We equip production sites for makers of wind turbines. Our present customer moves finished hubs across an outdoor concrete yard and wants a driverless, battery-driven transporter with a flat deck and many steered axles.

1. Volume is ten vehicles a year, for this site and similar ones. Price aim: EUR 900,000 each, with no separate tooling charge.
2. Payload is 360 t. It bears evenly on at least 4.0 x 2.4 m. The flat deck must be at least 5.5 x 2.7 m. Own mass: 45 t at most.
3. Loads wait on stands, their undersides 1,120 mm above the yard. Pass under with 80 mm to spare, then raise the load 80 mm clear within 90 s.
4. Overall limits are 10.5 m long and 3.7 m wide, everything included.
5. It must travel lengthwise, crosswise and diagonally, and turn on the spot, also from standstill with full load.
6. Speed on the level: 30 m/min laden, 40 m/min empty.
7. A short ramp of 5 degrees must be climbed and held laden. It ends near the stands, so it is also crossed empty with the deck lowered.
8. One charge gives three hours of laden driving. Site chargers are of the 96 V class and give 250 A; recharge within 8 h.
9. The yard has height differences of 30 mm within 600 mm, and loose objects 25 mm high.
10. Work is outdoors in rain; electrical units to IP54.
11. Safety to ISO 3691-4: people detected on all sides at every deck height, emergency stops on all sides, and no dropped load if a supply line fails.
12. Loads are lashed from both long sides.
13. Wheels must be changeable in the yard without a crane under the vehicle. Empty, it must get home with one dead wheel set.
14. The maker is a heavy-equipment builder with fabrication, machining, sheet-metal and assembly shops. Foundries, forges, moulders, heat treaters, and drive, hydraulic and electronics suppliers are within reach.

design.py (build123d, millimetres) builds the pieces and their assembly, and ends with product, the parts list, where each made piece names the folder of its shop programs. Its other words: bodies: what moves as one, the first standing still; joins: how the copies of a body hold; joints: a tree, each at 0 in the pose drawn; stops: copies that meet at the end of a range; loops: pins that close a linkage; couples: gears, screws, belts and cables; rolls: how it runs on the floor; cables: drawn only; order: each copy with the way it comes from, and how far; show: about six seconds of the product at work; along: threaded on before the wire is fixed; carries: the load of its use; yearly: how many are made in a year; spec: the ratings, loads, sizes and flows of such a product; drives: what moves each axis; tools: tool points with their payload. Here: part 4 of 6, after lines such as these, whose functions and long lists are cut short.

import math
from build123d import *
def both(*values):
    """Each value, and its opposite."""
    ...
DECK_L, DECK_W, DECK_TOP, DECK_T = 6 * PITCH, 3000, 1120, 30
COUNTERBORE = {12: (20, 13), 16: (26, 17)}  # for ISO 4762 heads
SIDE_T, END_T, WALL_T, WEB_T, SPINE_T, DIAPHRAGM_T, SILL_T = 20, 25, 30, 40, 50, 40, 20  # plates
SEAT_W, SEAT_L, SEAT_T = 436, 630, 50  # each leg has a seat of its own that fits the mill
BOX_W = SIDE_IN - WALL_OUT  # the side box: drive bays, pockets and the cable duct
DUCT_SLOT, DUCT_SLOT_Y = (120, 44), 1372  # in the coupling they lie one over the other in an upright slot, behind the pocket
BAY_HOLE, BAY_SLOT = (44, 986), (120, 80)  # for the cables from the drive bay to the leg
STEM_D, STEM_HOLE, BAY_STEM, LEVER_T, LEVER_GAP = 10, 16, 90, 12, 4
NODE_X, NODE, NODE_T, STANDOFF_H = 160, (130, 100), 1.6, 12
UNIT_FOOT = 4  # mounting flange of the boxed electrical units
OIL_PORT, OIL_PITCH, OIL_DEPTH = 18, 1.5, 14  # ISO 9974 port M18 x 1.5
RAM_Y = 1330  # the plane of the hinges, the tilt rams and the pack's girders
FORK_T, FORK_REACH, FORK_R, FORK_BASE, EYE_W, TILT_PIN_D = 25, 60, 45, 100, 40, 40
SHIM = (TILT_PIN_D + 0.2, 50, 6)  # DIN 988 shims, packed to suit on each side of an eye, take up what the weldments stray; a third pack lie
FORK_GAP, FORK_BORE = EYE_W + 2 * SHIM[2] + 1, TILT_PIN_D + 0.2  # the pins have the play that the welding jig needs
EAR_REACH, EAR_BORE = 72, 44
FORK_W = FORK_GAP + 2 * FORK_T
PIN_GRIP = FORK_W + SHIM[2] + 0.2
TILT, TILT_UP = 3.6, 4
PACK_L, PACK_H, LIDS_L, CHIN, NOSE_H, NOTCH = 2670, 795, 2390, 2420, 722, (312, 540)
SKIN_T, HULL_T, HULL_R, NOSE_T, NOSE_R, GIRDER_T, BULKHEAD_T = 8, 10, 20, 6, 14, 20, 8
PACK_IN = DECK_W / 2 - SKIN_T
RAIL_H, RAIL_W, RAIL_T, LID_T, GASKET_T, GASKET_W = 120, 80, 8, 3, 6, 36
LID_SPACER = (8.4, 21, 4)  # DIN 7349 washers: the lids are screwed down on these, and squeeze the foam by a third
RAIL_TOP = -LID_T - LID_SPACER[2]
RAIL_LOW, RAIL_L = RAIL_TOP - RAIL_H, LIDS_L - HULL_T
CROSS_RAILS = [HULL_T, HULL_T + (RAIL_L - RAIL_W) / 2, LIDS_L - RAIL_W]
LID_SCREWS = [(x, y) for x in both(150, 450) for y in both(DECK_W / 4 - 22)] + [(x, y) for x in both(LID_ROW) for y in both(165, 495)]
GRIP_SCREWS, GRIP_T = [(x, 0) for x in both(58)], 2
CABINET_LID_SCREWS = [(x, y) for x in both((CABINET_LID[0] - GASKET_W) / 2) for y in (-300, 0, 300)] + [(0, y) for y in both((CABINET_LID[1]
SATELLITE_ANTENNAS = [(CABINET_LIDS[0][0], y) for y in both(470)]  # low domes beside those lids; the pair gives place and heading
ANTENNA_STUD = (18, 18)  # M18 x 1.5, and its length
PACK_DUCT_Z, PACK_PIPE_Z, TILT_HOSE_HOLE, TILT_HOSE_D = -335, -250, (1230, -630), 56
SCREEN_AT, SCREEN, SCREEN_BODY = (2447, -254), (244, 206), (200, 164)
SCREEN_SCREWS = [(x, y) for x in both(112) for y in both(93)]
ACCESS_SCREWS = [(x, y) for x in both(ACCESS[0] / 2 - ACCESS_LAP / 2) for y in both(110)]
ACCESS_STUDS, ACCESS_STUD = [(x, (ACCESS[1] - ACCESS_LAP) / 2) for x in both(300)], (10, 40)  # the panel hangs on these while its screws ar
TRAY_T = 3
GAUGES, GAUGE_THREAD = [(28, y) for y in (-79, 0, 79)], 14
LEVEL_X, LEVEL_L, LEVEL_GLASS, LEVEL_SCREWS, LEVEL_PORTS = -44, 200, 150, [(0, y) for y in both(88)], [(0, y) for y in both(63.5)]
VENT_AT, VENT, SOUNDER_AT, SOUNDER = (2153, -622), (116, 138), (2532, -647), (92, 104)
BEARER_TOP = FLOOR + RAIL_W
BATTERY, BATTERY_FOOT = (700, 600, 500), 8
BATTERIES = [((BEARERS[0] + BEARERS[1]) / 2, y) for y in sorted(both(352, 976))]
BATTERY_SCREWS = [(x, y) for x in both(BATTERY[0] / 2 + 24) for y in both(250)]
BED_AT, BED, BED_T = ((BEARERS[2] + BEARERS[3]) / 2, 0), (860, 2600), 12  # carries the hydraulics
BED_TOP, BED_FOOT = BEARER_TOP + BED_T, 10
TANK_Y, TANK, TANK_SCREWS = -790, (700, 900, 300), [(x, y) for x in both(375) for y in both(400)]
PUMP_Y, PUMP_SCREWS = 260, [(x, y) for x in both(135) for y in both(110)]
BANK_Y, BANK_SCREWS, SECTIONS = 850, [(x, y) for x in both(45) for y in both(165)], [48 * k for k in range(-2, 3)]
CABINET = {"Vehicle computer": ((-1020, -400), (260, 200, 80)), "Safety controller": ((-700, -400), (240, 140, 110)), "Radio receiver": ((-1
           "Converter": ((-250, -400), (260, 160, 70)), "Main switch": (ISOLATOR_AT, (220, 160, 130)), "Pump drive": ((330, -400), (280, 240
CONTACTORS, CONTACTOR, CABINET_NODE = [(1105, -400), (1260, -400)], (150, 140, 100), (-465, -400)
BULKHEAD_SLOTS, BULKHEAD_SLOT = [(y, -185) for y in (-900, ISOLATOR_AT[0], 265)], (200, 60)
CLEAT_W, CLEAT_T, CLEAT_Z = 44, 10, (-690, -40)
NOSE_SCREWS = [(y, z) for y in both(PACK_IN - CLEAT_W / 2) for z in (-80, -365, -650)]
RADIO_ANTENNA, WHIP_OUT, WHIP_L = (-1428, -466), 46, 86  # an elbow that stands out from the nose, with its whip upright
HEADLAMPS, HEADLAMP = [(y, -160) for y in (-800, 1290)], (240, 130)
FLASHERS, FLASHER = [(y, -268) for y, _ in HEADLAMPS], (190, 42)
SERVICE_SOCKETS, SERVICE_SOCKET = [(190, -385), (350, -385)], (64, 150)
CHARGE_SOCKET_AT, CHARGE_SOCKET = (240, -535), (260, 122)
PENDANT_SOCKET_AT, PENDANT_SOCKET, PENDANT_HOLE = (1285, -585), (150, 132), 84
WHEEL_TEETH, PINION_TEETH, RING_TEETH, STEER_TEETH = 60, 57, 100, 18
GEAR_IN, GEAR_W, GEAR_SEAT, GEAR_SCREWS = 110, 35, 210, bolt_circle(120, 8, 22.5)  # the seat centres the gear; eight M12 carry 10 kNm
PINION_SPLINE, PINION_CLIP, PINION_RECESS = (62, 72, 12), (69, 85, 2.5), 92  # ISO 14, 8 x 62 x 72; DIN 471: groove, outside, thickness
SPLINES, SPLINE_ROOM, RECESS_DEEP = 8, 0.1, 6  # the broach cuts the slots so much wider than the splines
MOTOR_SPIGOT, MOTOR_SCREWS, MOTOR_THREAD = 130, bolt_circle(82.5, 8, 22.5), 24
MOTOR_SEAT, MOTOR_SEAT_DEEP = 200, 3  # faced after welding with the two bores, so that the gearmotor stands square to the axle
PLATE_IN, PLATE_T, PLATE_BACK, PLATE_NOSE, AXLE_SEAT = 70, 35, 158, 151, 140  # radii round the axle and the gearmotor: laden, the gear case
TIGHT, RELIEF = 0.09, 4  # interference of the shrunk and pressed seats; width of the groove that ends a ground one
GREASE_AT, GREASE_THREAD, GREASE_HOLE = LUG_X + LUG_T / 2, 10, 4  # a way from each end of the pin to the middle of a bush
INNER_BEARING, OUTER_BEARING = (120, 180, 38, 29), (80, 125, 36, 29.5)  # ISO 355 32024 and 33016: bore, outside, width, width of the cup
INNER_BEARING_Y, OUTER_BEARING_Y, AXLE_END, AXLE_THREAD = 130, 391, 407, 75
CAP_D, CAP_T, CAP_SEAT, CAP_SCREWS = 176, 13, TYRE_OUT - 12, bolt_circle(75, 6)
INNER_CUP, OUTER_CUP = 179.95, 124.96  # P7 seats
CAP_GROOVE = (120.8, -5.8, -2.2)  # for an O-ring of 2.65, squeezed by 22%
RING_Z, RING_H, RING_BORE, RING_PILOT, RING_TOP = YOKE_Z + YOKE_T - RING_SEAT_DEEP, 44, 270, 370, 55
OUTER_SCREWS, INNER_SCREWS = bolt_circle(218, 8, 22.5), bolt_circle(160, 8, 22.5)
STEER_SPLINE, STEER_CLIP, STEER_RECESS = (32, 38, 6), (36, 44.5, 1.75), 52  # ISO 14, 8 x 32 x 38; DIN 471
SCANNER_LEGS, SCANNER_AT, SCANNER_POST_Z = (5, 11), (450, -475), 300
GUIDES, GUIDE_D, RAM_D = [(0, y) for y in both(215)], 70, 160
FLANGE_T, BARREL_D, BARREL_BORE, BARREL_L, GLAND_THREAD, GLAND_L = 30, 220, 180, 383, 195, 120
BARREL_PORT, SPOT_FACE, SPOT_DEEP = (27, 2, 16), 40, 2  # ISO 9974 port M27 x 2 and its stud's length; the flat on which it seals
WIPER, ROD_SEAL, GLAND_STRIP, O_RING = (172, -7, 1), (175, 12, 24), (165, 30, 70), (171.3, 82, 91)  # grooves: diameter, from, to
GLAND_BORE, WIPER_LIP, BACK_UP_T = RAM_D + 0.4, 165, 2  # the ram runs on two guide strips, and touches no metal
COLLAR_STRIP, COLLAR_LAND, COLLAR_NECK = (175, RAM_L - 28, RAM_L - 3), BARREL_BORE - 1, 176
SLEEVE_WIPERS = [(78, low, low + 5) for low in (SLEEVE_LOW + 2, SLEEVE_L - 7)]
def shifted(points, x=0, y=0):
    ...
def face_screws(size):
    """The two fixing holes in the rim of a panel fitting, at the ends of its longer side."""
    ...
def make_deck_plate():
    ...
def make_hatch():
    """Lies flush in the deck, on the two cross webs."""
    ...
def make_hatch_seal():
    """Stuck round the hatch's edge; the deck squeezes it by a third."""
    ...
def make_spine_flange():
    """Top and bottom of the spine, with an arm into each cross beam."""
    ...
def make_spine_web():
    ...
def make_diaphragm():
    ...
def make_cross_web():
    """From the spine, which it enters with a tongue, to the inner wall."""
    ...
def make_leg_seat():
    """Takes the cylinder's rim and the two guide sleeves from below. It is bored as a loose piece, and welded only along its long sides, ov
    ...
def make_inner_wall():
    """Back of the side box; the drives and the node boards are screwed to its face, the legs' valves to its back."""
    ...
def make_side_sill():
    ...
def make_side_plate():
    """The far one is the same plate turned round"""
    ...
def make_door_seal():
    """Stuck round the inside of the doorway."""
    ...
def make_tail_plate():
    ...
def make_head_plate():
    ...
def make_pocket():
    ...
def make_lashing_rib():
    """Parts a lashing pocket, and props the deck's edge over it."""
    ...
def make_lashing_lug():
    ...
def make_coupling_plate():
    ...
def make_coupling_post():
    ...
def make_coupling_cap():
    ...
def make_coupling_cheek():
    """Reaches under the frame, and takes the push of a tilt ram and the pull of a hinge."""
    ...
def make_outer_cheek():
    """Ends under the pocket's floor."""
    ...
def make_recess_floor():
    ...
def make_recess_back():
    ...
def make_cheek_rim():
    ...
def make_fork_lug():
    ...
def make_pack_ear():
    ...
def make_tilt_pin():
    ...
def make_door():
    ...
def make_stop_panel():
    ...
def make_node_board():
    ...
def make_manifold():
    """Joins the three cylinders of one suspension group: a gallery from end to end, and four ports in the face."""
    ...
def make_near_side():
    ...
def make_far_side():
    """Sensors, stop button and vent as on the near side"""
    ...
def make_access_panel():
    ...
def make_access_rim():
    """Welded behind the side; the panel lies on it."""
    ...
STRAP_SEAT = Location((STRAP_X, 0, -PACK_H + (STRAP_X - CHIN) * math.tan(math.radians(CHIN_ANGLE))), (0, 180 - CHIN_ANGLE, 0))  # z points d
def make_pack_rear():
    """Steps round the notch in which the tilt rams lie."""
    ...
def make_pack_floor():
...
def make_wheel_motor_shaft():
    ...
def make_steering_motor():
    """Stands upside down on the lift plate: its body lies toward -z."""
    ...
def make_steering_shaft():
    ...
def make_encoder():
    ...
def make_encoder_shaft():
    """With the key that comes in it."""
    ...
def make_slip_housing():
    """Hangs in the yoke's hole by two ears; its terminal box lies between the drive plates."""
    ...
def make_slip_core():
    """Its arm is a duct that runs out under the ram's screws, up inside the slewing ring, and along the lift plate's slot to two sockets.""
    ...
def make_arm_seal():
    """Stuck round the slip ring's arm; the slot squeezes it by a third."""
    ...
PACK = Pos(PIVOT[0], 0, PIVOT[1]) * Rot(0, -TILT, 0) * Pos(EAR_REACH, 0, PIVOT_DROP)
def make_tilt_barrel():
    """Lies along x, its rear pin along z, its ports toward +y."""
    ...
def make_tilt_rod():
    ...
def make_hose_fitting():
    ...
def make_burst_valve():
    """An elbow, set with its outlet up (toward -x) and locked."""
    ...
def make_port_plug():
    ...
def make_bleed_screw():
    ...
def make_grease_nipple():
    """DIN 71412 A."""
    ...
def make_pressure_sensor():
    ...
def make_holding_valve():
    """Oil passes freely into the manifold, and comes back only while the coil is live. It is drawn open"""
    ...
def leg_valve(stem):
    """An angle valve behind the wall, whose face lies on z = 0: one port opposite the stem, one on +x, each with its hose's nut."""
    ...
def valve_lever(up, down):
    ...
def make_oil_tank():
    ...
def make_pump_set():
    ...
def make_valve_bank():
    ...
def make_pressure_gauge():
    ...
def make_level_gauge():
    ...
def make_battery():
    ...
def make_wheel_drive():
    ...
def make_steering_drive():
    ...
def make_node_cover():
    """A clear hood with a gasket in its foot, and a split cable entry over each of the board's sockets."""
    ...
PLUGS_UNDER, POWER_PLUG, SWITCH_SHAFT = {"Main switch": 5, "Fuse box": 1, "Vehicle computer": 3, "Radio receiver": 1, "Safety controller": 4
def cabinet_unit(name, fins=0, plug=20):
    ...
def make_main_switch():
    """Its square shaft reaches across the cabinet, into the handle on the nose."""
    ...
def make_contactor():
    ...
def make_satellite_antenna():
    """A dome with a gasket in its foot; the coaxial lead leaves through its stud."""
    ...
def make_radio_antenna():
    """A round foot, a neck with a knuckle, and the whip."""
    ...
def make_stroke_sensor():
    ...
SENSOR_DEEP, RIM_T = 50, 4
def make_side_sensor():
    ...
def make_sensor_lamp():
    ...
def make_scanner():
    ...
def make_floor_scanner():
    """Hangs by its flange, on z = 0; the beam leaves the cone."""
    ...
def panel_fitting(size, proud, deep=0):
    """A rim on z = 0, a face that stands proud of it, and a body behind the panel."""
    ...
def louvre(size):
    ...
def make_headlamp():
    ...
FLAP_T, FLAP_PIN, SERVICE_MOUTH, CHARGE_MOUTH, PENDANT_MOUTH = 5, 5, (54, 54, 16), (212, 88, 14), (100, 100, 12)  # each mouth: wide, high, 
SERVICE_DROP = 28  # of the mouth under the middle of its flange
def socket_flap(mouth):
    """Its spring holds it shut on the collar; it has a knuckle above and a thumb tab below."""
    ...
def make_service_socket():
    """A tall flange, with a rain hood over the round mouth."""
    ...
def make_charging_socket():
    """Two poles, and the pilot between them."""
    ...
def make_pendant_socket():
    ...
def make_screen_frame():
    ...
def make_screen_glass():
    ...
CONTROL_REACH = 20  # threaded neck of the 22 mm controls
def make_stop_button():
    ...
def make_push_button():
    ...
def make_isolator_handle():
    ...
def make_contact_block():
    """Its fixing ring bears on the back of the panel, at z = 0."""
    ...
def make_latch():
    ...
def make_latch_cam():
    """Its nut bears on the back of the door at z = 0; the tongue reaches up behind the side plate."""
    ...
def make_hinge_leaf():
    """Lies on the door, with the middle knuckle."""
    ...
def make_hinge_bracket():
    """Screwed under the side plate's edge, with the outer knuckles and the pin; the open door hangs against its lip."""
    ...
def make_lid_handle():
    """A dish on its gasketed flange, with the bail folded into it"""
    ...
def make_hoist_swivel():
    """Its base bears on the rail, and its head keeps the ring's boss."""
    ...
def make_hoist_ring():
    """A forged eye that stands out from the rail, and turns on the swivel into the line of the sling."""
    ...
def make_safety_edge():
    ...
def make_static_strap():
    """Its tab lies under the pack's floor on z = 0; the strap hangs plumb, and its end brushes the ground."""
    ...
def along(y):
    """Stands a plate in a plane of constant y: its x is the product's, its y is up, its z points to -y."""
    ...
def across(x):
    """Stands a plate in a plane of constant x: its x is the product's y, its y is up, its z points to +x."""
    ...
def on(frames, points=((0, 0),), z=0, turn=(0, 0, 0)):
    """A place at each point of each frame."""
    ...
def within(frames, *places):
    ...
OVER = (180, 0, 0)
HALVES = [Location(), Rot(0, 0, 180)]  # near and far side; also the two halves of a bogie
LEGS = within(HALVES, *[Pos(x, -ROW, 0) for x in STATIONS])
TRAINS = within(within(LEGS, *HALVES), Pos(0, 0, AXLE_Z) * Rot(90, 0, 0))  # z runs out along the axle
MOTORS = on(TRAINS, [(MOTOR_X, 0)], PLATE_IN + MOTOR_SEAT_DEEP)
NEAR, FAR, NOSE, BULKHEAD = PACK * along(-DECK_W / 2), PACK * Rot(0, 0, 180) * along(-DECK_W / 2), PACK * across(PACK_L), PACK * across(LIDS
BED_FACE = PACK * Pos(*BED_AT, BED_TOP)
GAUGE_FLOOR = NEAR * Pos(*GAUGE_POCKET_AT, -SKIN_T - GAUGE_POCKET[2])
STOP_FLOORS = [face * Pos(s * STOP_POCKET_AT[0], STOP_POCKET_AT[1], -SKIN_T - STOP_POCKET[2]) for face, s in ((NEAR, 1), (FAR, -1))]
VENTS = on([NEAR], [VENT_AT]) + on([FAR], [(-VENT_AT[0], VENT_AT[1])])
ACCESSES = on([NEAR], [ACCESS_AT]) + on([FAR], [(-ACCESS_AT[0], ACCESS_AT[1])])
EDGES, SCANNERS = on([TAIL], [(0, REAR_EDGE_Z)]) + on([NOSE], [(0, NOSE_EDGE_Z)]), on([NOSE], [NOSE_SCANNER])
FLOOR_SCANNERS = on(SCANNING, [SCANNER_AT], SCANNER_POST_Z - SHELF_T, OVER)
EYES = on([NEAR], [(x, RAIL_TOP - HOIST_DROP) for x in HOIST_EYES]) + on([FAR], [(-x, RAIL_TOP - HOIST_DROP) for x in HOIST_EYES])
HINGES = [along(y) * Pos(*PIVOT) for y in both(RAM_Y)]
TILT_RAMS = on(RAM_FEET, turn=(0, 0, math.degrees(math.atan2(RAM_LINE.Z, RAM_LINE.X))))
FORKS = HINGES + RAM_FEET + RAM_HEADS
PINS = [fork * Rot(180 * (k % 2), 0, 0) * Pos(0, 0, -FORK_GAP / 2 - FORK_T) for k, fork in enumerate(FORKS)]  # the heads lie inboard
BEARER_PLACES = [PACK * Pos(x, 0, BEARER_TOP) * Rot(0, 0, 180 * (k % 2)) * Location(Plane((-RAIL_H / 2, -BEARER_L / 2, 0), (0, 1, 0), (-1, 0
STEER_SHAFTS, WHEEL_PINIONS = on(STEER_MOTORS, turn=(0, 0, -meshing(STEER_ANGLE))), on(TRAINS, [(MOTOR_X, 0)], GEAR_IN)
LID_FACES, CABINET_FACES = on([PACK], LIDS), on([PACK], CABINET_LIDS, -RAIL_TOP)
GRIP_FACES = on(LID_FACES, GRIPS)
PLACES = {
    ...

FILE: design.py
    "Wheel motor screw": on(MOTORS, MOTOR_SCREWS, PLATE_T - MOTOR_SEAT_DEEP - COUNTERBORE[12][1]),
    "Wheel motor shaft": MOTORS,
    "Wheel pinion": WHEEL_PINIONS,
    "Pinion clip": on(WHEEL_PINIONS, z=GEAR_W - RECESS_DEEP + 0.05),
    # wheel
    "Hub": TRAINS,

    "Tyre band": TRAINS,
    "Tyre": TRAINS,
    "Wheel gear": on(TRAINS, z=GEAR_IN),
    "Gear screw": on(TRAINS, GEAR_SCREWS, GEAR_IN + COUNTERBORE[12][1], OVER),
    "Hub seal": on(TRAINS, z=GEAR_IN + 2),
    "Inner cup": on(TRAINS, z=INNER_BEARING_Y),
    "Inner cone": on(TRAINS, z=INNER_BEARING_Y),
    "Outer cup": on(TRAINS, z=OUTER_BEARING_Y, turn=OVER),
    "Outer cone": on(TRAINS, z=OUTER_BEARING_Y, turn=OVER),
    "Axle nut": on(TRAINS, z=OUTER_BEARING_Y),
    "Hub cap": on(TRAINS, z=CAP_SEAT),
    "Cap O-ring": on(TRAINS, z=CAP_SEAT),
    "Hub nipple": on(TRAINS, z=CAP_SEAT + CAP_T),
    "Cap screw": on(TRAINS, CAP_SCREWS, CAP_SEAT + CAP_T),
    # power pack
    "Pack ear": on(HINGES, z=-EYE_W / 2, turn=(0, 0, 180 + TILT)),
    "Ear bush": on(HINGES, z=-EYE_W / 2),
    "Tilt pin": PINS,
    "Shim pack": within(FORKS, Pos(0, 0, -FORK_GAP / 2), Pos(0, 0, FORK_GAP / 2 - SHIM[2])),
    "Clip shim": on(PINS, z=FORK_W),
    "Circlip": on(PINS, z=PIN_GRIP + 0.05),
    "Tilt barrel": TILT_RAMS,
    "Tilt rod": TILT_RAMS,
    "Near side": on([NEAR], z=-SKIN_T),
    "Far side": [PACK * along(DECK_W / 2)],
    "Pack rear": [PACK],
    "Hose grommet": on([PACK * across(NOTCH[0])], [(y, TILT_HOSE_HOLE[1]) for y in both(TILT_HOSE_HOLE[0])]),
    "Pack pipe grommet": on([PACK * across(0)], [(0, PACK_PIPE_Z)]),
    "Pack duct grommet": on([PACK * across(0)], [(y, PACK_DUCT_Z) for y in both(DUCT_SLOT_Y)], turn=(0, 0, 90)),
    "Cabinet grommet": on([BULKHEAD], BULKHEAD_SLOTS, -BULKHEAD_T),
    "Pack floor": [PACK],
    "Girder": [PACK * along(y + GIRDER_T / 2) for y in both(RAM_Y)],
    "Ear gusset": on([PACK * along(y + GIRDER_T / 2) for y in both(RAM_Y)], [(HULL_T + RAIL_T, RAIL_LOW + RAIL_T)]),
    "Bulkhead": on([BULKHEAD], z=-BULKHEAD_T),
    "Near rail": [PACK * Pos(HULL_T, -DECK_W / 2, RAIL_TOP)],
    "Far rail": [PACK * Location((LIDS_L, DECK_W / 2, RAIL_TOP), (0, 0, 180))],
    "Cross rail": on([PACK], [(x, DECK_W / 2 - RAIL_W) for x in CROSS_RAILS], RAIL_TOP, (0, 0, -90)),
    "Centre rail": within(within([PACK * Pos(HULL_T + RAIL_L / 2, 0, RAIL_TOP)], *HALVES), Pos(RAIL_W - RAIL_L / 2, -RAIL_W / 2, 0)),
    "Bearer": BEARER_PLACES,
    "Bed plate": on([BED_FACE], z=-BED_T),
    "Nose cleat": on([NOSE], [(y, 0) for y in both(PACK_IN - CLEAT_W / 2)], -NOSE_T - CLEAT_T),
    "Gauge pocket": [GAUGE_FLOOR],
    "Stop pocket": STOP_FLOORS,
    "Lid gasket": on(LID_FACES, z=RAIL_TOP - (GASKET_T - LID_SPACER[2]) / 2),
    "Cabinet gasket": on(CABINET_FACES, z=RAIL_TOP - (GASKET_T - LID_SPACER[2]) / 2),
    "Lid spacer": on(LID_FACES, LID_SCREWS, RAIL_TOP) + on(CABINET_FACES, CABINET_LID_SCREWS, RAIL_TOP),
    "Lid": on(LID_FACES, z=-LID_T),
    "Cabinet lid": on(CABINET_FACES, z=-LID_T),
    "Lid screw": on(LID_FACES, LID_SCREWS) + on(CABINET_FACES, CABINET_LID_SCREWS),
    "Lid handle": GRIP_FACES,
    "Handle screw": on(GRIP_FACES, GRIP_SCREWS, GRIP_T),
    "Handle nut": on(GRIP_FACES, GRIP_SCREWS, -LID_T, OVER),
    "Nose panel": [PACK],
    "Nose screw": on([NOSE], NOSE_SCREWS),
    "Satellite antenna": on([PACK], SATELLITE_ANTENNAS),
    "Radio antenna": on([NOSE], [RADIO_ANTENNA]),
    "Antenna nut": on([PACK], SATELLITE_ANTENNAS, -NOSE_T, OVER) + on([NOSE], [RADIO_ANTENNA], -NOSE_T, OVER),
    "Access rim": on(ACCESSES, z=-2 * SKIN_T),
    "Access panel": on(ACCESSES, z=-SKIN_T),
    "Access stud": on(ACCESSES, ACCESS_STUDS, -SKIN_T, OVER),
    "Access screw": on(ACCESSES, ACCESS_SCREWS),
    "Hoist swivel": EYES,
    "Hoist ring": EYES,
    "Hoist nut": on(EYES, z=-RAIL_T, turn=OVER),
    "Battery": on([PACK], BATTERIES, BEARER_TOP),
    "Battery screw": on(on([PACK], BATTERIES, BEARER_TOP), BATTERY_SCREWS, BATTERY_FOOT),
    "Oil tank": on([BED_FACE], [(0, TANK_Y)]),
    "Pump set": on([BED_FACE], [(0, PUMP_Y)]),
    "Valve bank": on([BED_FACE], [(0, BANK_Y)]),
    "Bed screw": on([BED_FACE], BED_TAPS, BED_FOOT),
    **{name: on([BULKHEAD], [at]) for name, (at, _) in CABINET.items()},
    "Contactor": on([BULKHEAD], CONTACTORS),
    "Cabinet screw": on([BULKHEAD], CABINET_TAPS, UNIT_FOOT),
    "Pressure gauge": on([GAUGE_FLOOR], GAUGES),
    "Gauge nut": on([GAUGE_FLOOR], GAUGES, -TRAY_T, OVER),
    "Level gauge": on([GAUGE_FLOOR], [(LEVEL_X, 0)]),
    "Level screw": on([GAUGE_FLOOR], shifted(LEVEL_SCREWS, LEVEL_X), 8),
    "Level nut": on([GAUGE_FLOOR], shifted(LEVEL_SCREWS, LEVEL_X), -TRAY_T, OVER),
    "Screen frame": on([NEAR], [SCREEN_AT]),
    "Screen glass": on([NEAR], [SCREEN_AT]),
    "Vent": VENTS,
    "Sounder": on([NEAR], [SOUNDER_AT]),
    "Side screw": on([NEAR], shifted(SCREEN_SCREWS, *SCREEN_AT) + shifted(face_screws(SOUNDER), *SOUNDER_AT), RIM_T) + on(VENTS, face_screws(VENT), RIM_T),
    "Headlamp": on([NOSE], HEADLAMPS),
    "Flasher": on([NOSE], FLASHERS),
    "Service socket": on([NOSE], SERVICE_SOCKETS),
    "Service flap": on([NOSE], shifted(SERVICE_SOCKETS, 0, -SERVICE_DROP)),
    "Charging socket": on([NOSE], [CHARGE_SOCKET_AT]),
    "Charging flap": on([NOSE], [CHARGE_SOCKET_AT]),
    "Pendant socket": on([NOSE], [PENDANT_SOCKET_AT]),
    "Pendant flap": on([NOSE], [PENDANT_SOCKET_AT]),
    "Fitting screw": on([NOSE], FITTING_TAPS, RIM_T),
    "Static strap": [PACK * STRAP_SEAT],
    "Strap screw": on([PACK * STRAP_SEAT], z=RIM_T),
}


def placed(name, piece):
    return [place * piece for place in PLACES[name]]


if __name__ == "__main__":
    assembly = Compound(children=[
        *placed("Deck plate", make_deck_plate()),  # Deck plate
        *placed("Spine flange", make_spine_flange()),  # Spine flange
        *placed("Spine web", make_spine_web()),  # Spine web
        *placed("Diaphragm", make_diaphragm()),  # Diaphragm
        *placed("Cross web", make_cross_web()),  # Cross web
        *placed("Leg seat", make_leg_seat()),  # Leg seat
        *placed("Inner wall", make_inner_wall()),  # Inner wall
        *placed("Side sill", make_side_sill()),  # Side sill
        *placed("Side plate", make_side_plate()),  # Side plate
        *placed("Tail plate", make_tail_plate()),  # Tail plate
        *placed("Head plate", make_head_plate()),  # Head plate
        *placed("Pocket", make_pocket()),  # Pocket
        *placed("Lashing rib", make_lashing_rib()),  # Lashing rib
        *placed("Lashing lug", make_lashing_lug()),  # Lashing lug
        *placed("Coupling cheek", make_coupling_cheek()),  # Coupling cheek
        *placed("Outer cheek", make_outer_cheek()),  # Outer cheek
        *placed("Recess floor", make_recess_floor()),  # Recess floor
        *placed("Recess back", make_recess_back()),  # Recess back
        *placed("Cheek rim", make_cheek_rim()),  # Cheek rim
        *placed("Coupling cap", make_coupling_cap()),  # Coupling cap
        *placed("Coupling plate", make_coupling_plate()),  # Coupling plate
        *placed("Coupling post", make_coupling_post()),  # Coupling post
        *placed("Fork lug", make_fork_lug()),  # Fork lug
        *placed("Stem grommet", grommet("Stem grommet")),  # Stem grommet
        *placed("Slot plug", make_slot_plug()),  # Slot plug
        *placed("Web grommet", grommet("Web grommet")),  # Web grommet
        *placed("Branch grommet", grommet("Branch grommet")),  # Branch grommet
        *placed("Wall grommet", grommet("Wall grommet")),  # Wall grommet
        *placed("Bay grommet", slot_grommet(BAY_SLOT, WALL_T)),  # Bay grommet
        *placed("Pipe grommet", grommet("Pipe grommet")),  # Pipe grommet
        *placed("Duct grommet", slot_grommet(DUCT_SLOT, END_T)),  # Duct grommet
        *placed("Hatch", make_hatch()),  # Hatch
        *placed("Hatch seal", make_hatch_seal()),  # Hatch seal
        *placed("Door", make_door()),  # Door
        *placed("Door seal", make_door_seal()),  # Door seal
        *placed("Hinge leaf", make_hinge_leaf()),  # Hinge leaf
        *placed("Hinge bracket", make_hinge_bracket()),  # Hinge bracket
        *placed("Leaf screw", button_screw(6, 8)),  # Leaf screw
        *placed("Bracket screw", button_screw(6, 16)),  # Bracket screw
        *placed("Latch", make_latch()),  # Latch
        *placed("Latch cam", make_latch_cam()),  # Latch cam
        *placed("Wheel drive", make_wheel_drive()),  # Wheel drive
        *placed("Steering drive", make_steering_drive()),  # Steering drive
        *placed("Drive screw", cap_screw(6, 16)),  # Drive screw
        *placed("Node board", make_node_board()),  # Node board
        *placed("Node cover", make_node_cover()),  # Node cover
        *placed("Standoff", standoff(4, 7, STANDOFF_H)),  # Standoff
        *placed("Board screw", cap_screw(4, 8)),  # Board screw
        *placed("Manifold", make_manifold()),  # Manifold
        *placed("Manifold screw", cap_screw(10, 70)),  # Manifold screw
        *placed("Holding valve", make_holding_valve()),  # Holding valve
        *placed("Hose fitting", make_hose_fitting()),  # Hose fitting
        *placed("Port plug", make_port_plug()),  # Port plug
        *placed("Pressure sensor", make_pressure_sensor()),  # Pressure sensor
        *placed("Group valve", leg_valve(BOX_W + SIDE_T + LEVER_GAP + LEVER_T)),  # Group valve
        *placed("Bay valve", leg_valve(BAY_STEM)),  # Bay valve
        *placed("Valve screw", cap_screw(6, 60)),  # Valve screw
        *placed("Valve lever", valve_lever(46, 74)),  # Valve lever
        *placed("Bay lever", valve_lever(11, 89)),  # Bay lever
        *placed("Stop panel", make_stop_panel()),  # Stop panel
        *placed("Stop panel screw", button_screw(6, 16)),  # Stop panel screw
        *placed("Side sensor", make_side_sensor()),  # Side sensor
        *placed("Sensor lamp", make_sensor_lamp()),  # Sensor lamp
        *placed("Sensor screw", button_screw(6, 12)),  # Sensor screw
        *placed("Safety edge", make_safety_edge()),  # Safety edge
        *placed("Edge screw", cap_screw(6, 16)),  # Edge screw
        *placed("Scanner", make_scanner()),  # Scanner
        *placed("Floor scanner", make_floor_scanner()),  # Floor scanner
        *placed("Scanner screw", button_screw(6, 12)),  # Scanner screw
        *placed("Stop button", make_stop_button()),  # Stop button
        *placed("Reset button", make_push_button()),  # Reset button
        *placed("Start button", make_push_button()),  # Start button
        *placed("Isolator handle", make_isolator_handle()),  # Isolator handle
        *placed("Isolator nut", hex_nut(22, 30, 7)),  # Isolator nut
        *placed("Contact block", make_contact_block()),  # Contact block
        *placed("Barrel", make_barrel()),  # Barrel
        *placed("Barrel head", make_barrel_head()),  # Barrel head
        *placed("Bleed screw", make_bleed_screw()),  # Bleed screw
        *placed("Barrel clamp", make_barrel_clamp()),  # Barrel clamp
        *placed("Gland", make_gland()),  # Gland
        *placed("Rod seal", make_rod_seal()),  # Rod seal
        *placed("Wiper", plain_ring(RAM_D - 0.04, *WIPER)),  # Wiper
        *placed("Gland O-ring", o_ring((O_RING[0], O_RING[1] + BACK_UP_T, O_RING[2]), BARREL_BORE, 5.3)),  # Gland O-ring
        *placed("Back-up ring", plain_ring(O_RING[0], BARREL_BORE, O_RING[1], O_RING[1] + BACK_UP_T)),  # Back-up ring
        *placed("Gland strip", split_ring(RAM_D + 0.04, *GLAND_STRIP)),  # Gland strip
        *placed("Burst valve", make_burst_valve()),  # Burst valve
        *placed("Barrel screw", cap_screw(12, 70)),  # Barrel screw
        *placed("Guide sleeve", make_guide_sleeve()),  # Guide sleeve
        *placed("Sleeve wiper", plain_ring(GUIDE_D - 0.03, SLEEVE_WIPERS[0][0], 0, 5)),  # Sleeve wiper
        *placed("Sleeve nipple", make_grease_nipple()),  # Sleeve nipple
        *placed("Stroke sensor", make_stroke_sensor()),  # Stroke sensor
        *placed("Seat grommet", grommet("Seat grommet")),  # Seat grommet
        *placed("Ram", make_ram()),  # Ram
        *placed("Collar strip", split_ring(COLLAR_STRIP[0], BARREL_BORE - 0.08, *COLLAR_STRIP[1:])),  # Collar strip
        *placed("Ram screw", cap_screw(20, 65)),  # Ram screw
        *placed("Guide rod", make_guide_rod()),  # Guide rod
        *placed("Guide screw", cap_screw(16, 50)),  # Guide screw
        *placed("Lift plate", make_lift_plate()),  # Lift plate
        *placed("Slip core", make_slip_core()),  # Slip core
        *placed("Arm seal", make_arm_seal()),  # Arm seal
        *placed("Scanner arm", make_scanner_arm()),  # Scanner arm
        *placed("Scanner arm screw", cap_screw(12, 45)),  # Scanner arm screw
        *placed("Scanner post", make_scanner_post()),  # Scanner post
        *placed("Scanner shelf", make_scanner_shelf()),  # Scanner shelf
        *placed("Inner race", make_inner_race()),  # Inner race
        *placed("Inner race screw", cap_screw(16, 65)),  # Inner race screw
        *placed("Steering motor", make_steering_motor()),  # Steering motor
        *placed("Steering motor screw", cap_screw(10, 30)),  # Steering motor screw
        *placed("Steering shaft", make_steering_shaft()),  # Steering shaft
        *placed("Steering pinion", make_steering_pinion()),  # Steering pinion
        *placed("Steering clip", circlip(*STEER_CLIP)),  # Steering clip
        *placed("Encoder", make_encoder()),  # Encoder
        *placed("Encoder screw", cap_screw(5, 16)),  # Encoder screw
        *placed("Encoder shaft", make_encoder_shaft()),  # Encoder shaft
        *placed("Encoder pinion", make_encoder_pinion()),  # Encoder pinion
        *placed("Encoder clip", circlip(11.5, 15, 1)),  # Encoder clip
        *placed("Outer race", make_outer_race()),  # Outer race
        *placed("Outer race screw", cap_screw(16, 50)),  # Outer race screw
        *placed("Yoke plate", make_yoke_plate()),  # Yoke plate
        *placed("Stop block", make_stop_block()),  # Stop block
        *placed("Slip housing", make_slip_housing()),  # Slip housing
        *placed("Slip ring screw", cap_screw(6, 16)),  # Slip ring screw
        *placed("Yoke lug", make_yoke_lug()),  # Yoke lug
        *placed("Rocker pin", make_rocker_pin()),  # Rocker pin
        *placed("Grease nipple", make_grease_nipple()),  # Grease nipple
        *placed("Keeper", make_keeper()),  # Keeper
        *placed("Keeper screw", cap_screw(10, 25)),  # Keeper screw
        *placed("Carrier lug", make_carrier_lug()),  # Carrier lug
        *placed("Rocker bush", make_rocker_bush()),  # Rocker bush
        *placed("Drive plate", make_drive_plate()),  # Drive plate
        *placed("Gear guard", make_gear_guard()),  # Gear guard
        *placed("Guard cover", make_guard_cover()),  # Guard cover
        *placed("Back guard", make_back_guard()),  # Back guard
        *placed("Back cover", make_back_cover()),  # Back cover
        *placed("Guard screw", button_screw(8, 16)),  # Guard screw
        *placed("Guard nipple", make_grease_nipple()),  # Guard nipple
        *placed("Axle", make_axle()),  # Axle
        *placed("Wheel motor", make_wheel_motor()),  # Wheel motor
        *placed("Motor cover", make_motor_cover()),  # Motor cover
        *placed("Wheel motor screw", cap_screw(12, 40)),  # Wheel motor screw
        *placed("Wheel motor shaft", make_wheel_motor_shaft()),  # Wheel motor shaft
        *placed("Wheel pinion", make_wheel_pinion()),  # Wheel pinion
        *placed("Pinion clip", circlip(*PINION_CLIP)),  # Pinion clip
        *placed("Hub", make_hub()),  # Hub
        *placed("Tyre band", make_tyre_band()),  # Tyre band
        *placed("Tyre", make_tyre()),  # Tyre
        *placed("Wheel gear", make_wheel_gear()),  # Wheel gear
        *placed("Gear screw", cap_screw(12, 40)),  # Gear screw
        *placed("Hub seal", make_hub_seal()),  # Hub seal
        *placed("Inner cup", bearing_cup(INNER_BEARING)),  # Inner cup
        *placed("Inner cone", bearing_cone(INNER_BEARING)),  # Inner cone
        *placed("Outer cup", bearing_cup(OUTER_BEARING)),  # Outer cup
        *placed("Outer cone", bearing_cone(OUTER_BEARING)),  # Outer cone
        *placed("Axle nut", make_axle_nut()),  # Axle nut
        *placed("Hub cap", make_hub_cap()),  # Hub cap
        *placed("Cap O-ring", o_ring(CAP_GROOVE, OUTER_CUP, 2.65)),  # Cap O-ring
        *placed("Hub nipple", make_grease_nipple()),  # Hub nipple
        *placed("Cap screw", button_screw(8, 25)),  # Cap screw
        *placed("Pack ear", make_pack_ear()),  # Pack ear
        *placed("Ear bush", plain_ring(TILT_PIN_D + 0.03, EAR_BORE + TIGHT, 0, EYE_W)),  # Ear bush
        *placed("Tilt pin", make_tilt_pin()),  # Tilt pin
        *placed("Shim pack", plain_ring(*SHIM[:2], 0, SHIM[2])),  # Shim pack
        *placed("Clip shim", plain_ring(*SHIM[:2], 0, SHIM[2])),  # Clip shim
        *placed("Circlip", circlip(37.5, 46.3, 1.75)),  # Circlip
        *placed("Tilt barrel", make_tilt_barrel()),  # Tilt barrel
        *placed("Tilt rod", make_tilt_rod()),  # Tilt rod
        *placed("Near side", make_near_side()),  # Near side
        *placed("Far side", make_far_side()),  # Far side
        *placed("Pack rear", make_pack_rear()),  # Pack rear
        *placed("Hose grommet", grommet("Hose grommet")),  # Hose grommet
        *placed("Pack pipe grommet", grommet("Pack pipe grommet")),  # Pack pipe grommet
        *placed("Pack duct grommet", slot_grommet(DUCT_SLOT, HULL_T)),  # Pack duct grommet
        *placed("Cabinet grommet", slot_grommet(BULKHEAD_SLOT, BULKHEAD_T)),  # Cabinet grommet
        *placed("Pack floor", make_pack_floor()),  # Pack floor
        *placed("Girder", make_girder()),  # Girder
        *placed("Ear gusset", make_ear_gusset()),  # Ear gusset
        *placed("Bulkhead", make_bulkhead()),  # Bulkhead
        *placed("Near rail", make_near_rail()),  # Near rail
        *placed("Far rail", make_far_rail()),  # Far rail
        *placed("Cross rail", make_cross_rail()),  # Cross rail
        *placed("Centre rail", make_centre_rail()),  # Centre rail
        *placed("Bearer", make_bearer()),  # Bearer
        *placed("Bed plate", make_bed_plate()),  # Bed plate
        *placed("Nose cleat", make_nose_cleat()),  # Nose cleat
        *placed("Gauge pocket", make_gauge_pocket()),  # Gauge pocket
        *placed("Stop pocket", make_stop_pocket()),  # Stop pocket
        *placed("Lid gasket", make_lid_gasket()),  # Lid gasket
        *placed("Cabinet gasket", make_cabinet_gasket()),  # Cabinet gasket
        *placed("Lid spacer", plain_ring(*LID_SPACER[:2], 0, LID_SPACER[2])),  # Lid spacer
        *placed("Lid", make_lid()),  # Lid
        *placed("Cabinet lid", make_cabinet_lid()),  # Cabinet lid
        *placed("Lid screw", button_screw(8, 16)),  # Lid screw
        *placed("Lid handle", make_lid_handle()),  # Lid handle
        *placed("Handle screw", button_screw(6, 12)),  # Handle screw
        *placed("Handle nut", hex_nut(6, 10, 5.2)),  # Handle nut
        *placed("Nose panel", make_nose_panel()),  # Nose panel
        *placed("Nose screw", button_screw(8, 16)),  # Nose screw
        *placed("Satellite antenna", make_satellite_antenna()),  # Satellite antenna
        *placed("Radio antenna", make_radio_antenna()),  # Radio antenna
        *placed("Antenna nut", hex_nut(ANTENNA_STUD[0], 24, 6)),  # Antenna nut
        *placed("Access rim", make_access_rim()),  # Access rim
        *placed("Access panel", make_access_panel()),  # Access panel
        *placed("Access stud", make_access_stud()),  # Access stud
        *placed("Access screw", button_screw(6, 16)),  # Access screw
        *placed("Hoist swivel", make_hoist_swivel()),  # Hoist swivel
        *placed("Hoist ring", make_hoist_ring()),  # Hoist ring
        *placed("Hoist nut", hex_nut(20, 30, 18)),  # Hoist nut
        *placed("Battery", make_battery()),  # Battery

        *placed("Battery screw", cap_screw(8, 16)),  # Battery screw
        *placed("Oil tank", make_oil_tank()),  # Oil tank
        *placed("Pump set", make_pump_set()),  # Pump set
        *placed("Valve bank", make_valve_bank()),  # Valve bank
        *placed("Bed screw", cap_screw(10, 20)),  # Bed screw
        *placed("Vehicle computer", cabinet_unit("Vehicle computer", 11)),  # Vehicle computer
        *placed("Safety controller", cabinet_unit("Safety controller")),  # Safety controller
        *placed("Radio receiver", cabinet_unit("Radio receiver")),  # Radio receiver
        *placed("Converter", cabinet_unit("Converter", 11)),  # Converter
        *placed("Main switch", make_main_switch()),  # Main switch
        *placed("Pump drive", cabinet_unit("Pump drive", 11, POWER_PLUG)),  # Pump drive
        *placed("Fuse box", cabinet_unit("Fuse box", plug=POWER_PLUG)),  # Fuse box
        *placed("Contactor", make_contactor()),  # Contactor
        *placed("Cabinet screw", cap_screw(6, 12)),  # Cabinet screw
        *placed("Pressure gauge", make_pressure_gauge()),  # Pressure gauge
        *placed("Gauge nut", hex_nut(GAUGE_THREAD, 22, 7)),  # Gauge nut
        *placed("Level gauge", make_level_gauge()),  # Level gauge
        *placed("Level screw", button_screw(6, 20)),  # Level screw
        *placed("Level nut", hex_nut(6, 10, 5.2)),  # Level nut
        *placed("Screen frame", make_screen_frame()),  # Screen frame
        *placed("Screen glass", make_screen_glass()),  # Screen glass
        *placed("Vent", louvre(VENT)),  # Vent
        *placed("Sounder", louvre(SOUNDER)),  # Sounder
        *placed("Side screw", button_screw(6, 12)),  # Side screw
        *placed("Headlamp", make_headlamp()),  # Headlamp
        *placed("Flasher", panel_fitting(FLASHER, 8)),  # Flasher
        *placed("Service socket", make_service_socket()),  # Service socket
        *placed("Service flap", socket_flap(SERVICE_MOUTH)),  # Service flap
        *placed("Charging socket", make_charging_socket()),  # Charging socket
        *placed("Charging flap", socket_flap(CHARGE_MOUTH)),  # Charging flap
        *placed("Pendant socket", make_pendant_socket()),  # Pendant socket
        *placed("Pendant flap", socket_flap(PENDANT_MOUTH)),  # Pendant flap
        *placed("Fitting screw", button_screw(6, 12)),  # Fitting screw
        *placed("Static strap", make_static_strap()),  # Static strap
        *placed("Strap screw", button_screw(6, 12)),  # Strap screw
    ])


# ---------------------------------------------------------------- pieces
YELLOW, DARK, BLACK, PALE = "#f5a60a paint", "#30393f paint", "#25282c paint", "#bdbdb2 paint"
S355, S235 = "structural steel S355", "mild steel S235"


def made(material, finish, *names, **more):
    return {name: {"folder": name.lower().replace(" ", "_"), "material": material, "finish": finish, **more} for name in names}


def bought(what, finish, grams, *names, material="steel", **more):
    return {name: {"bought": what, "finish": finish, "material": material, "grams": grams, **more} for name in names}


def standard(what, *names, finish="zinc steel"):
    return {name: {"bought": what, "finish": finish} for name in names}


def thread(male, d, pitch, low, high, points=((0, 0),)):
    return [{"male": male, "d": d, "pitch": pitch, "from": [x, y, low], "to": [x, y, high]} for x, y in points]


WHEEL_MOTOR = "servo gearmotor 96 V 5 kW at 2000 rpm, 4400 rpm top, 24 Nm and 60 Nm peak, planetary 110:1, splined shaft, 40 Nm brake 24 V, encoder, IP65"
STEER_MOTOR = "servo slewing gearmotor 96 V 750 W 3000 rpm, planetary 160:1 with a square flange of 140, for 1100 Nm peak, splined shaft on taper rollers for 25 kN, brake 24 V, encoder, IP65"
TYRE = "press-on tyre 400 x 280 for a seat of 280: 20 of polyurethane 95 Shore A, cast on a steel ring of 360"
SLEWING_RING = "crossed roller slewing ring 270 x 510 x 55, rollers of 16, 1100 kN static, sealed, external gear module 5, 100 teeth"
SLIP_RING = "slip ring 180 x 100 with lead arm, 8 ways of 100 A and 16 signal ways, 150 V, IP65"
DOOR_HINGE = "friction torque hinge 100 wide, 6 Nm, 180 degrees, stainless"
ENCODER = "absolute multiturn encoder 58 mm, 24 V, CANopen, keyed shaft 12, IP67"
TILT_RAM = "hydraulic cylinder 80/45 x 90, eye ends for 40 mm pins, 180 bar, with load-holding valves"
SENSOR = "radar obstacle sensor with marker lamp, 24 V 3 W, CANopen and switching output, IP67"
HOIST_RING = "swivel hoist ring M20 with a forged eye of 82, 2500 kg"
SERVICE_UNIT, CHARGE_UNIT, PENDANT_UNIT = "service socket with flap, Ethernet and CAN, IP65", "charging socket 150 V 250 A with flap, IP55", "pendant socket 16 poles with flap, IP65"
SCREEN_UNIT = "touch screen 10 inch, 24 V 10 W, IP65"
NECK, OIL_THREAD, ANTENNA_THREAD = thread(True, 22, 1.5, -CONTROL_REACH, 0), thread(True, OIL_PORT, OIL_PITCH, -12, 0), thread(True, ANTENNA_STUD[0], 1.5, -ANTENNA_STUD[1], 0)
# Cap screws are grade 12.9. Every screw is set with thread-locking compound, which also seals the tapped holes that go through.
PIECES = {
    **made(S355, YELLOW, "Deck plate", "Hatch", "Spine flange", "Spine web", "Diaphragm", "Cross web", "Leg seat", "Inner wall", "Side sill", "Side plate", "Tail plate", "Head plate", "Lashing rib", "Lashing lug",
           "Coupling cheek", "Outer cheek", "Recess floor", "Recess back", "Cheek rim", "Coupling cap", "Coupling post", "Near side", "Far side", "Girder", "Ear gusset", "Bulkhead", "Bearer", "Bed plate", "Nose cleat", "Access panel", "Access rim"),
    **made(S235, YELLOW, "Pocket", "Pack floor", "Nose panel", "Cabinet lid", "Gauge pocket", "Stop pocket"),
    **made(S355, BLACK, "Coupling plate", "Fork lug", "Pack ear", "Drive plate", "Carrier lug", "Yoke plate", "Yoke lug", "Stop block", "Lift plate", "Keeper", "Barrel head", "Barrel clamp"),
    **made(S355, BLACK, "Barrel", threads=thread(False, GLAND_THREAD, 3, 0, 62)),
    **made(S235, BLACK, "Pack rear", "Gear guard", "Guard cover", "Back guard", "Back cover", "Scanner arm", "Scanner post", "Scanner shelf"),
    **made(S355, DARK, "Near rail", "Far rail", "Cross rail", "Centre rail"),
    **made(S235, DARK, "Door", "Stop panel", "Lid"),
    **made("foam", "black rubber", "Lid gasket", "Cabinet gasket"),  # closed-cell EPDM
    **made("FR4", "green plastic", "Node board"),
    **made("steel C45", "zinc steel", "Manifold"),
    **made("steel C45", PALE, "Hub", "Hub cap"),
    **made("alloy steel 42CrMo4", "blackened steel", "Axle", "Rocker pin", "Tilt pin"),
    **made("steel C45", "#4b4f54 steel", "Ram"),
    **made("alloy steel 42CrMo4", "#4b4f54 steel", "Guide rod"),
    **made("phosphor bronze", "bronze", "Rocker bush", "Guide sleeve"),
    **made("ductile iron", "blackened steel", "Gland", threads=thread(True, GLAND_THREAD, 3, 7, 55)),
    **made("case-hardening steel 16MnCr5", "blackened steel", "Wheel gear", "Wheel pinion", "Steering pinion"),
    **made("acetal (POM)", "white plastic", "Encoder pinion"),
    **standard("ISO4762 M4x8", "Board screw"),
    **standard("ISO4762 M5x16", "Encoder screw"),
    **standard("ISO4762 M6x12", "Cabinet screw"),
    **standard("ISO4762 M6x16", "Drive screw", "Edge screw", "Slip ring screw"),
    **standard("ISO4762 M6x60", "Valve screw"),
    **standard("ISO4762 M8x16", "Battery screw"),
    **standard("ISO4762 M10x20", "Bed screw"),
    **standard("ISO4762 M10x25", "Keeper screw"),
    **standard("ISO4762 M10x30", "Steering motor screw"),
    **standard("ISO4762 M12x40", "Wheel motor screw", "Gear screw"),
    **standard("ISO4762 M12x45", "Scanner arm screw"),
    **standard("ISO4762 M10x70", "Manifold screw"),
    **standard("ISO4762 M16x50", "Guide screw", "Outer race screw"),
    **standard("ISO4762 M16x65", "Inner race screw", finish="blackened steel"),
    **standard("ISO4762 M12x70", "Barrel screw"),
    **standard("ISO4762 M20x65", "Ram screw"),
    **standard("ISO7380 M6x8", "Leaf screw"),
    **standard("ISO7380 M6x12", "Handle screw", "Sensor screw", "Scanner screw", "Side screw", "Fitting screw", "Strap screw"),
    **standard("ISO7380 M6x16", "Stop panel screw", "Bracket screw"),
    **standard("ISO7380 M6x16", "Access screw", finish=YELLOW),
    **standard("ISO7380 M6x20", "Level screw"),
    **standard("ISO7380 M8x16", "Guard screw", "Lid screw", "Nose screw"),
    **standard("ISO7380 M8x25", "Cap screw", finish="blackened steel"),
    **standard("ISO4032 M20", "Hoist nut"),
    **standard("ISO4032 M6", "Level nut", "Handle nut"),
    **bought("thick washer DIN7349 8.4 x 21 x 4", "zinc steel", 9, "Lid spacer"),
    **bought("shim rings DIN988 40 x 50, a pack of 6 mm", "steel", 33, "Shim pack", "Clip shim"),
    **bought("weld stud ISO13918 10 x 40, plain", YELLOW, 25, "Access stud"),
    **bought("grease nipple DIN71412 A M10 x 1", "zinc steel", 7, "Grease nipple", "Sleeve nipple", "Guard nipple", "Hub nipple", threads=thread(True, GREASE_THREAD, 1, -5.5, 0)),
    **bought("bleed screw M10 x 1 with seal, 400 bar", "zinc steel", 14, "Bleed screw", threads=thread(True, 10, 1, -12, 0)),
    **bought("external circlip DIN471 72 x 2.5", "blackened steel", 23, "Pinion clip", material="spring steel", flexible=True),
    **bought("external circlip DIN471 38 x 1.75", "blackened steel", 6, "Steering clip", material="spring steel", flexible=True),
    **bought("male-female hexagon standoff M4 x 12 + 6", "brass", 4, "Standoff", material="brass", threads=thread(True, 4, 0.7, -6, 0) + thread(False, 4, 0.7, STANDOFF_H - 8, STANDOFF_H)),
    **bought(HOIST_RING, "#c4262e paint", 1100, "Hoist ring"),
    **bought(HOIST_RING, "zinc steel", 540, "Hoist swivel", threads=thread(True, 20, 2.5, -30, 0)),
    **bought("external circlip DIN471 40 x 1.75", "blackened steel", 6, "Circlip", material="spring steel", flexible=True),
    **bought("external circlip DIN471 12 x 1", "blackened steel", 0.5, "Encoder clip", material="spring steel", flexible=True),
    **bought("wrapped composite bush 40 x 44 x 40", "bronze", 80, "Ear bush"),
    **bought("slotted lock nut KM15, M75 x 2, self-locking", "steel", 290, "Axle nut", threads=thread(False, AXLE_THREAD, 2, 0, 13)),
    **bought("taper roller bearing 32024, 120 x 180 x 38", "ground steel", 1100, "Inner cup", material="bearing steel 100Cr6"),
    **bought("taper roller bearing 32024, 120 x 180 x 38", "ground steel", 2200, "Inner cone", material="bearing steel 100Cr6"),
    **bought("taper roller bearing 33016, 80 x 125 x 36", "ground steel", 550, "Outer cup", material="bearing steel 100Cr6"),
    **bought("taper roller bearing 33016, 80 x 125 x 36", "ground steel", 1100, "Outer cone", material="bearing steel 100Cr6"),
    **bought("rotary shaft seal 140 x 180 x 15, nbr", "black rubber", 210, "Hub seal", material="rubber NBR"),
    **bought("hydraulic rod seal 160 x 175 x 11, polyurethane u-cup, 400 bar", "blue plastic", 40, "Rod seal", material="TPU"),
    **bought("rod wiper 160 x 172 x 8, polyurethane", "blue plastic", 28, "Wiper", material="TPU"),
    **bought("rod wiper 70 x 78 x 5, polyurethane", "blue plastic", 5, "Sleeve wiper", material="TPU"),
    **bought("guide strip 40 x 2.5 for a rod of 160, phenolic fabric, 100 MPa sliding", "#7a5a34 plastic", 65, "Gland strip", material="phenolic laminate"),
    **bought("guide strip 25 x 2.5 for a bore of 180, phenolic fabric, 100 MPa sliding", "#7a5a34 plastic", 45, "Collar strip", material="phenolic laminate"),
    **bought("back-up ring 171.3 x 180 x 2, polyurethane 55 Shore D", "white plastic", 6, "Back-up ring", material="TPU"),
    **bought("self-adhesive sponge strip 3 x 12, closed-cell epdm", "black rubber", 12, "Hatch seal", material="foam"),
    **bought("self-adhesive sponge strip 8 x 8, closed-cell epdm", "black rubber", 15, "Door seal", material="foam"),
    **bought("self-adhesive sponge strip 6 x 20, closed-cell epdm", "black rubber", 7, "Arm seal", material="foam"),
    **bought("O-ring 170 x 5.3, nbr 90", "black rubber", 15, "Gland O-ring", material="rubber NBR"),
    **bought("O-ring 118 x 2.65, nbr 70", "black rubber", 2.5, "Cap O-ring", material="rubber NBR"),
    **bought(TYRE, PALE, 88400, "Tyre band"),
    **bought(TYRE, "#7d786a plastic", 7800, "Tyre", material="TPU"),
    **bought(SLEWING_RING, "#6f2c33 paint", 26000, "Outer race", material="alloy steel 42CrMo4"),
    **bought(SLEWING_RING, "#6f2c33 paint", 20000, "Inner race", material="alloy steel 42CrMo4", threads=thread(False, 16, 2, RING_TOP - 32, RING_TOP, INNER_SCREWS)),
    **bought(WHEEL_MOTOR, BLACK, 50000, "Wheel motor", threads=thread(False, 12, 1.75, -MOTOR_THREAD, 0, MOTOR_SCREWS)),
    **bought(WHEEL_MOTOR, "#a9aba8 paint", 4000, "Motor cover", material="aluminium A380"),
    **bought(WHEEL_MOTOR, "steel", 4200, "Wheel motor shaft"),
    **bought(STEER_MOTOR, BLACK, 18000, "Steering motor"),
    **bought(STEER_MOTOR, "steel", 1100, "Steering shaft"),
    **bought(ENCODER, "aluminium", 330, "Encoder", material="aluminium 6061-T6"),
    **bought(ENCODER, "stainless steel", 130, "Encoder shaft", material="stainless steel 303"),
    **bought(SLIP_RING, "aluminium", 4500, "Slip housing", material="aluminium 6061-T6"),
    **bought(SLIP_RING, "aluminium", 1800, "Slip core", material="aluminium 6061-T6"),
    **bought(TILT_RAM, BLACK, 7800, "Tilt barrel"),
    **bought(TILT_RAM, "chrome", 5000, "Tilt rod"),
    **bought("hose-burst valve in a swivel elbow, M27 x 2 with face seal, shuts at 100 l/min, 350 bar", "zinc steel", 420, "Burst valve", threads=thread(True, *BARREL_PORT[:2], -BARREL_PORT[2], 0)),
    **bought("24 degree cone hose fitting M18 x 1.5, 400 bar", "zinc steel", 110, "Hose fitting", threads=OIL_THREAD),
    **bought("port plug M18 x 1.5 with seal", "zinc steel", 45, "Port plug", threads=OIL_THREAD),
    **bought("pressure sensor 400 bar, 24 V, 4-20 mA, M18 x 1.5", "stainless steel", 120, "Pressure sensor", material="stainless steel 316", threads=OIL_THREAD),
    **bought("load-holding solenoid poppet valve, normally closed, 50 l/min, 350 bar, coil 24 V 20 W, swivel stud M18 x 1.5, IP67", "zinc steel", 850, "Holding valve", threads=OIL_THREAD),
    **bought("high-pressure angle ball valve DN13, 400 bar, with a stem extension of 280", "zinc steel", 1100, "Group valve"),
    **bought("high-pressure angle ball valve DN13, 400 bar, with a stem extension of 120", "zinc steel", 1000, "Bay valve"),
    **bought("valve lever 120 long, splined hub 10", "#b3261e paint", 80, "Valve lever", material="aluminium A380"),
    **bought("valve lever 100 long, splined hub 10", "#b3261e paint", 65, "Bay lever", material="aluminium A380"),
    **bought("oil tank 120 l with return filter, breather and low-level switch, filled", "#4f565c paint", 165000, "Oil tank"),
    **bought("pump set: motor 96 V 18.5 kW, gear pump 50 l/min, 250 bar, IP55", "#2f5f8f paint", 95000, "Pump set"),
    **bought("proportional valve bank, 5 sections, 24 V, with pilot-operated check valves, gauge tees, reliefs at 250 bar and, for the tilt, 180", "#3b4046 paint", 32000, "Valve bank"),
    **bought("back-entry pressure gauge 63 mm, 400 bar, M14 x 1.5", "white paint", 210, "Pressure gauge", material="stainless steel 304", threads=thread(True, GAUGE_THREAD, 1.5, -22, 0)),
    **bought("bulkhead lock nut M14 x 1.5", "zinc steel", 14, "Gauge nut", threads=thread(False, GAUGE_THREAD, 1.5, 0, 7)),
    **bought("oil level gauge, 127 between its ports", "black plastic", 160, "Level gauge", material="PA6"),
    **bought("lithium iron phosphate battery 102.4 V 400 Ah, with management, fuse and thermistors, IP67", "#3f8a4d paint", 330000, "Battery"),
    **bought("twin servo drive 96 V, 2 x 90 A, 180 A peak, fused, with 24 V brake supply, CANopen, safe torque off, IP65", "aluminium", 3200, "Wheel drive", material="aluminium 6063-T6"),
    **bought("servo drive 96 V 10 A, 30 A peak, fused, with 24 V brake supply, CANopen, safe torque off, IP65", "aluminium", 900, "Steering drive", material="aluminium 6063-T6"),
    **bought("fanless vehicle computer 24 V 40 W, with valve and lamp outputs, inclinometer and twin satellite receiver, IP65", "#3b4046 paint", 3400, "Vehicle computer", material="aluminium 6063-T6"),
    **bought("two-channel safety controller 24 V 10 W, IP65", "yellow plastic", 900, "Safety controller", material="PC"),
    **bought("radio remote control receiver 24 V 5 W, with safe stop, IP65", "grey plastic", 600, "Radio receiver", material="PC"),
    **bought("active satellite antenna, dome of 64 on a stud M18 x 1.5, with gasket and coaxial lead, IP67", "black plastic", 170, "Satellite antenna", material="ASA", threads=ANTENNA_THREAD),
    **bought("radio antenna 868 MHz, elbow whip on a stud M18 x 1.5, with gasket and coaxial lead, IP67", "white plastic", 70, "Radio antenna", material="ASA", threads=ANTENNA_THREAD),
    **bought("lock nut M18 x 1.5", "zinc steel", 12, "Antenna nut", threads=thread(False, ANTENNA_STUD[0], 1.5, 0, 6)),
    **bought("DC/DC converter 96 V to 24 V, 2 kW, fused outputs, IP65", "aluminium", 3500, "Converter", material="aluminium 6063-T6"),
    **bought("fuse box 150 V 1000 A, with precharge relay and charging contactor, coils 24 V, IP65", "grey plastic", 4200, "Fuse box", material="PC V0"),
    **bought("DC switch-disconnector 150 V, two poles of 1000 A with twin terminals and two of 32 A, with extension shaft, IP65", "grey plastic", 6500, "Main switch", material="PC V0"),
    **bought("pump motor drive 96 V 250 A, CANopen, safe torque off, IP65", "aluminium", 6000, "Pump drive", material="aluminium 6063-T6"),
    **bought("DC contactor 150 V 1000 A, coil 24 V, mirror contact, IP67", "black plastic", 1800, "Contactor", material="PBT-GF30"),
    **bought("clear hood enclosure 146 x 150 x 60, with gasket and six split cable entries of 24, IP65", "clear", 240, "Node cover", material="PC"),
    **bought("ultrasonic distance sensor M18 x 1, 30 to 400 mm, 24 V", "nickel", 60, "Stroke sensor", material="brass", threads=thread(True, 18, 1, 0, SEAT_T)),
    **bought(SENSOR, "#26242a plastic", 330, "Side sensor", material="PC"),
    **bought(SENSOR, "white plastic", 20, "Sensor lamp", material="PC"),
    **bought("outdoor safety laser scanner 24 V 8 W, IP65", "#2a2a2e paint", 1200, "Scanner", material="aluminium A380"),
    **bought("outdoor safety laser scanner, 275 degrees, 7 m, two switching channels, 24 V 8 W, IP65", "#2a2a2e paint", 1200, "Floor scanner", material="aluminium A380"),
    **bought("safety edge 2760 long on its aluminium rail, two channels", "#3a2f2c rubber", 5200, "Safety edge", material="aluminium 6063-T6"),
    **bought(SCREEN_UNIT, "#4a4560 paint", 1100, "Screen frame", material="aluminium A380"),
    **bought(SCREEN_UNIT, "#cdd5ee plastic", 300, "Screen glass", material="glass"),
    **bought("filter fan 24 V 4 W, IP54", "#d3d0cc plastic", 260, "Vent", material="ASA"),
    **bought("warning sounder 24 V 5 W, IP65", "#d3d0cc plastic", 170, "Sounder", material="ASA"),
    **bought("twin LED headlamp 24 V 20 W, flush, IP67", "#4a443c paint", 700, "Headlamp", material="aluminium A380"),
    **bought("LED warning flasher 24 V 3 W, amber, IP67", "#a66a12 plastic", 90, "Flasher", material="PC"),
    **bought(SERVICE_UNIT, "#a9a9a4 plastic", 110, "Service socket", material="PC"),
    **bought(SERVICE_UNIT, "#33302c plastic", 18, "Service flap", material="PC"),
    **bought(CHARGE_UNIT, "#b4b4ac plastic", 990, "Charging socket", material="PA6"),
    **bought(CHARGE_UNIT, "#b4b4ac plastic", 120, "Charging flap", material="PA6"),
    **bought(PENDANT_UNIT, "#33302c plastic", 370, "Pendant socket", material="PA6"),
    **bought(PENDANT_UNIT, "#33302c plastic", 50, "Pendant flap", material="PA6"),
    **bought("emergency stop button 22 mm, 40 mm head, twist release", "red plastic", 30, "Stop button", material="PA6", threads=NECK),
    **bought("push button 22 mm, white, lit 24 V", "white plastic", 16, "Reset button", material="PA6", threads=NECK),
    **bought("push button 22 mm, green, lit 24 V", "#2f8f5f plastic", 16, "Start button", material="PA6", threads=NECK),
    **bought("lockable main switch handle 22 mm, with door coupling", "#3a2c28 plastic", 70, "Isolator handle", material="PA6", threads=NECK),
    **bought("lock nut M22 x 1.5", "zinc steel", 20, "Isolator nut", threads=thread(False, 22, 1.5, 0, 7)),
    **bought("contact block for 22 mm controls, two circuits, with fixing ring", "grey plastic", 32, "Contact block", material="PA6", threads=thread(False, 22, 1.5, -8, 0)),
    **bought("quarter-turn latch 22 mm with wing handle", "chrome", 70, "Latch", material="zinc", threads=thread(True, 22, 1.5, -18, 0)),
    **bought("latch tongue 100 with its nut M22 x 1.5", "zinc steel", 130, "Latch cam", threads=thread(False, 22, 1.5, -17, 0)),
    **bought(DOOR_HINGE, "stainless steel", 210, "Hinge leaf", material="stainless steel 304"),
    **bought(DOOR_HINGE, "stainless steel", 200, "Hinge bracket", material="stainless steel 304"),
    **bought("recessed folding handle 132 x 100, with gasket, 50 kg", DARK, 300, "Lid handle"),
    **{name: {"bought": f"edge grommet for a hole of {hole} in plate of {plate}, epdm", "finish": "black rubber", "material": "rubber EPDM"} for name, (hole, plate) in GROMMETS.items()},
    **bought("oblong blanking plug for a slot of 100 x 26, epdm", "black rubber", 40, "Slot plug", material="rubber EPDM"),
    **bought("edge grommet for a slot of 120 x 80 in plate of 30, epdm", "black rubber", 50, "Bay grommet", material="rubber EPDM"),
    **bought("edge grommet for a slot of 120 x 44 in plate of 25, epdm", "black rubber", 36, "Duct grommet", material="rubber EPDM"),
    **bought("edge grommet for a slot of 120 x 44 in plate of 10, epdm", "black rubber", 22, "Pack duct grommet", material="rubber EPDM"),
    **bought("edge grommet for a slot of 200 x 60 in plate of 8, epdm", "black rubber", 40, "Cabinet grommet", material="rubber EPDM"),
    **bought("antistatic strap 40 x 580, conductive rubber, with its tab", "black rubber", 120, "Static strap", material="rubber NBR"),
}


def copies(name, *numbers):
    return [f"{name}-{k + 1}" for k in numbers or range(len(PLACES[name]))]


def share(name, k, of):
    """The copies of a piece that belong to the k-th of so many equal assemblies."""
    each = len(PLACES[name]) // of
    return copies(name, *range(k * each, (k + 1) * each))


def in_leg(k, *names):
    return [copy for name in names for copy in share(name, k, len(LEGS))]


def in_train(k, *names):
    return [copy for name in names for copy in share(name, k, len(TRAINS))]


def in_scanner(k, *names):
    """What a leg has of these pieces, if it carries a scanner."""
    return [copy for name in names for copy in share(name, SCANNER_LEGS.index(k), len(SCANNER_LEGS))] if k in SCANNER_LEGS else []


def scanner_screws(k):
    return share("Scanner screw", SCANNER_LEGS.index(k), len(FLOOR_SCANNERS + SCANNERS)) if k in SCANNER_LEGS else []


def spot(frame, x=0, y=0, z=0):
    return [round(v, 3) for v in (frame * Pos(x, y, z)).position]


def heading(frame, way=(0, 0, 1)):
    return [round(v, 6) + 0.0 for v in (frame * Pos(*way)).position - frame.position]


def place_of(copy):
    name, number = copy.rsplit("-", 1)
    return PLACES[name][int(number) - 1]


# ---------------------------------------------------------------- bodies, joints and drives
LEG_NUMBERS, TRAIN_NUMBERS = range(len(LEGS)), range(len(TRAINS))
leg_name = lambda what, k: f"{what} {k + 1}"
train_name = lambda what, k: f"{what} {k // 2 + 1}{'ab'[k % 2]}"
IN_PACK = list(PLACES)[list(PLACES).index("Near side"):] + ["Pack ear", "Ear bush", "Start button", "Isolator handle", "Isolator nut"]
PACK_COPIES = [copy for name in IN_PACK for copy in copies(name)] + [
    copy for name in ("Fork lug", "Tilt pin", "Shim pack", "Clip shim", "Circlip", "Side sensor", "Sensor lamp", "Sensor screw", "Safety edge", "Edge screw", "Scanner", "Scanner screw", "Stop button", "Contact block", "Node board", "Node cover", "Standoff", "Board screw")
    for copy in copies(name) if place_of(copy).position.X > PACK.position.X]
BODIES = {"frame": ["Deck plate-1"], "pack": PACK_COPIES}
JOINTS, COUPLES, DRIVES, STOPS_AT, LOOPS = [], [], [], [], []
WHEEL_RATIO, STEER_RATIO = 110 * WHEEL_TEETH / PINION_TEETH, 160 * RING_TEETH / STEER_TEETH
RAM_AREA, PUMP_FLOW = math.pi * RAM_D ** 2 / 4, 50e6 / 60  # mm2, and mm3 a second


def joint(name, kind, parent, members, frame, way=(0, 0, 1), **more):
    BODIES.setdefault(name, members)
    JOINTS.append({"name": name, "type": kind, "on": parent, "moves": name, "at": spot(frame), "axis": heading(frame, way), **more})


def drive(name, by, rated, peak, speed):
    """The motors have spring-applied brakes; the cylinders are held by their holding valves"""
    DRIVES.append({"joint": name, "by": by, "rated": round(rated), "peak": round(peak), "speed": round(speed, 1), "brake": True})
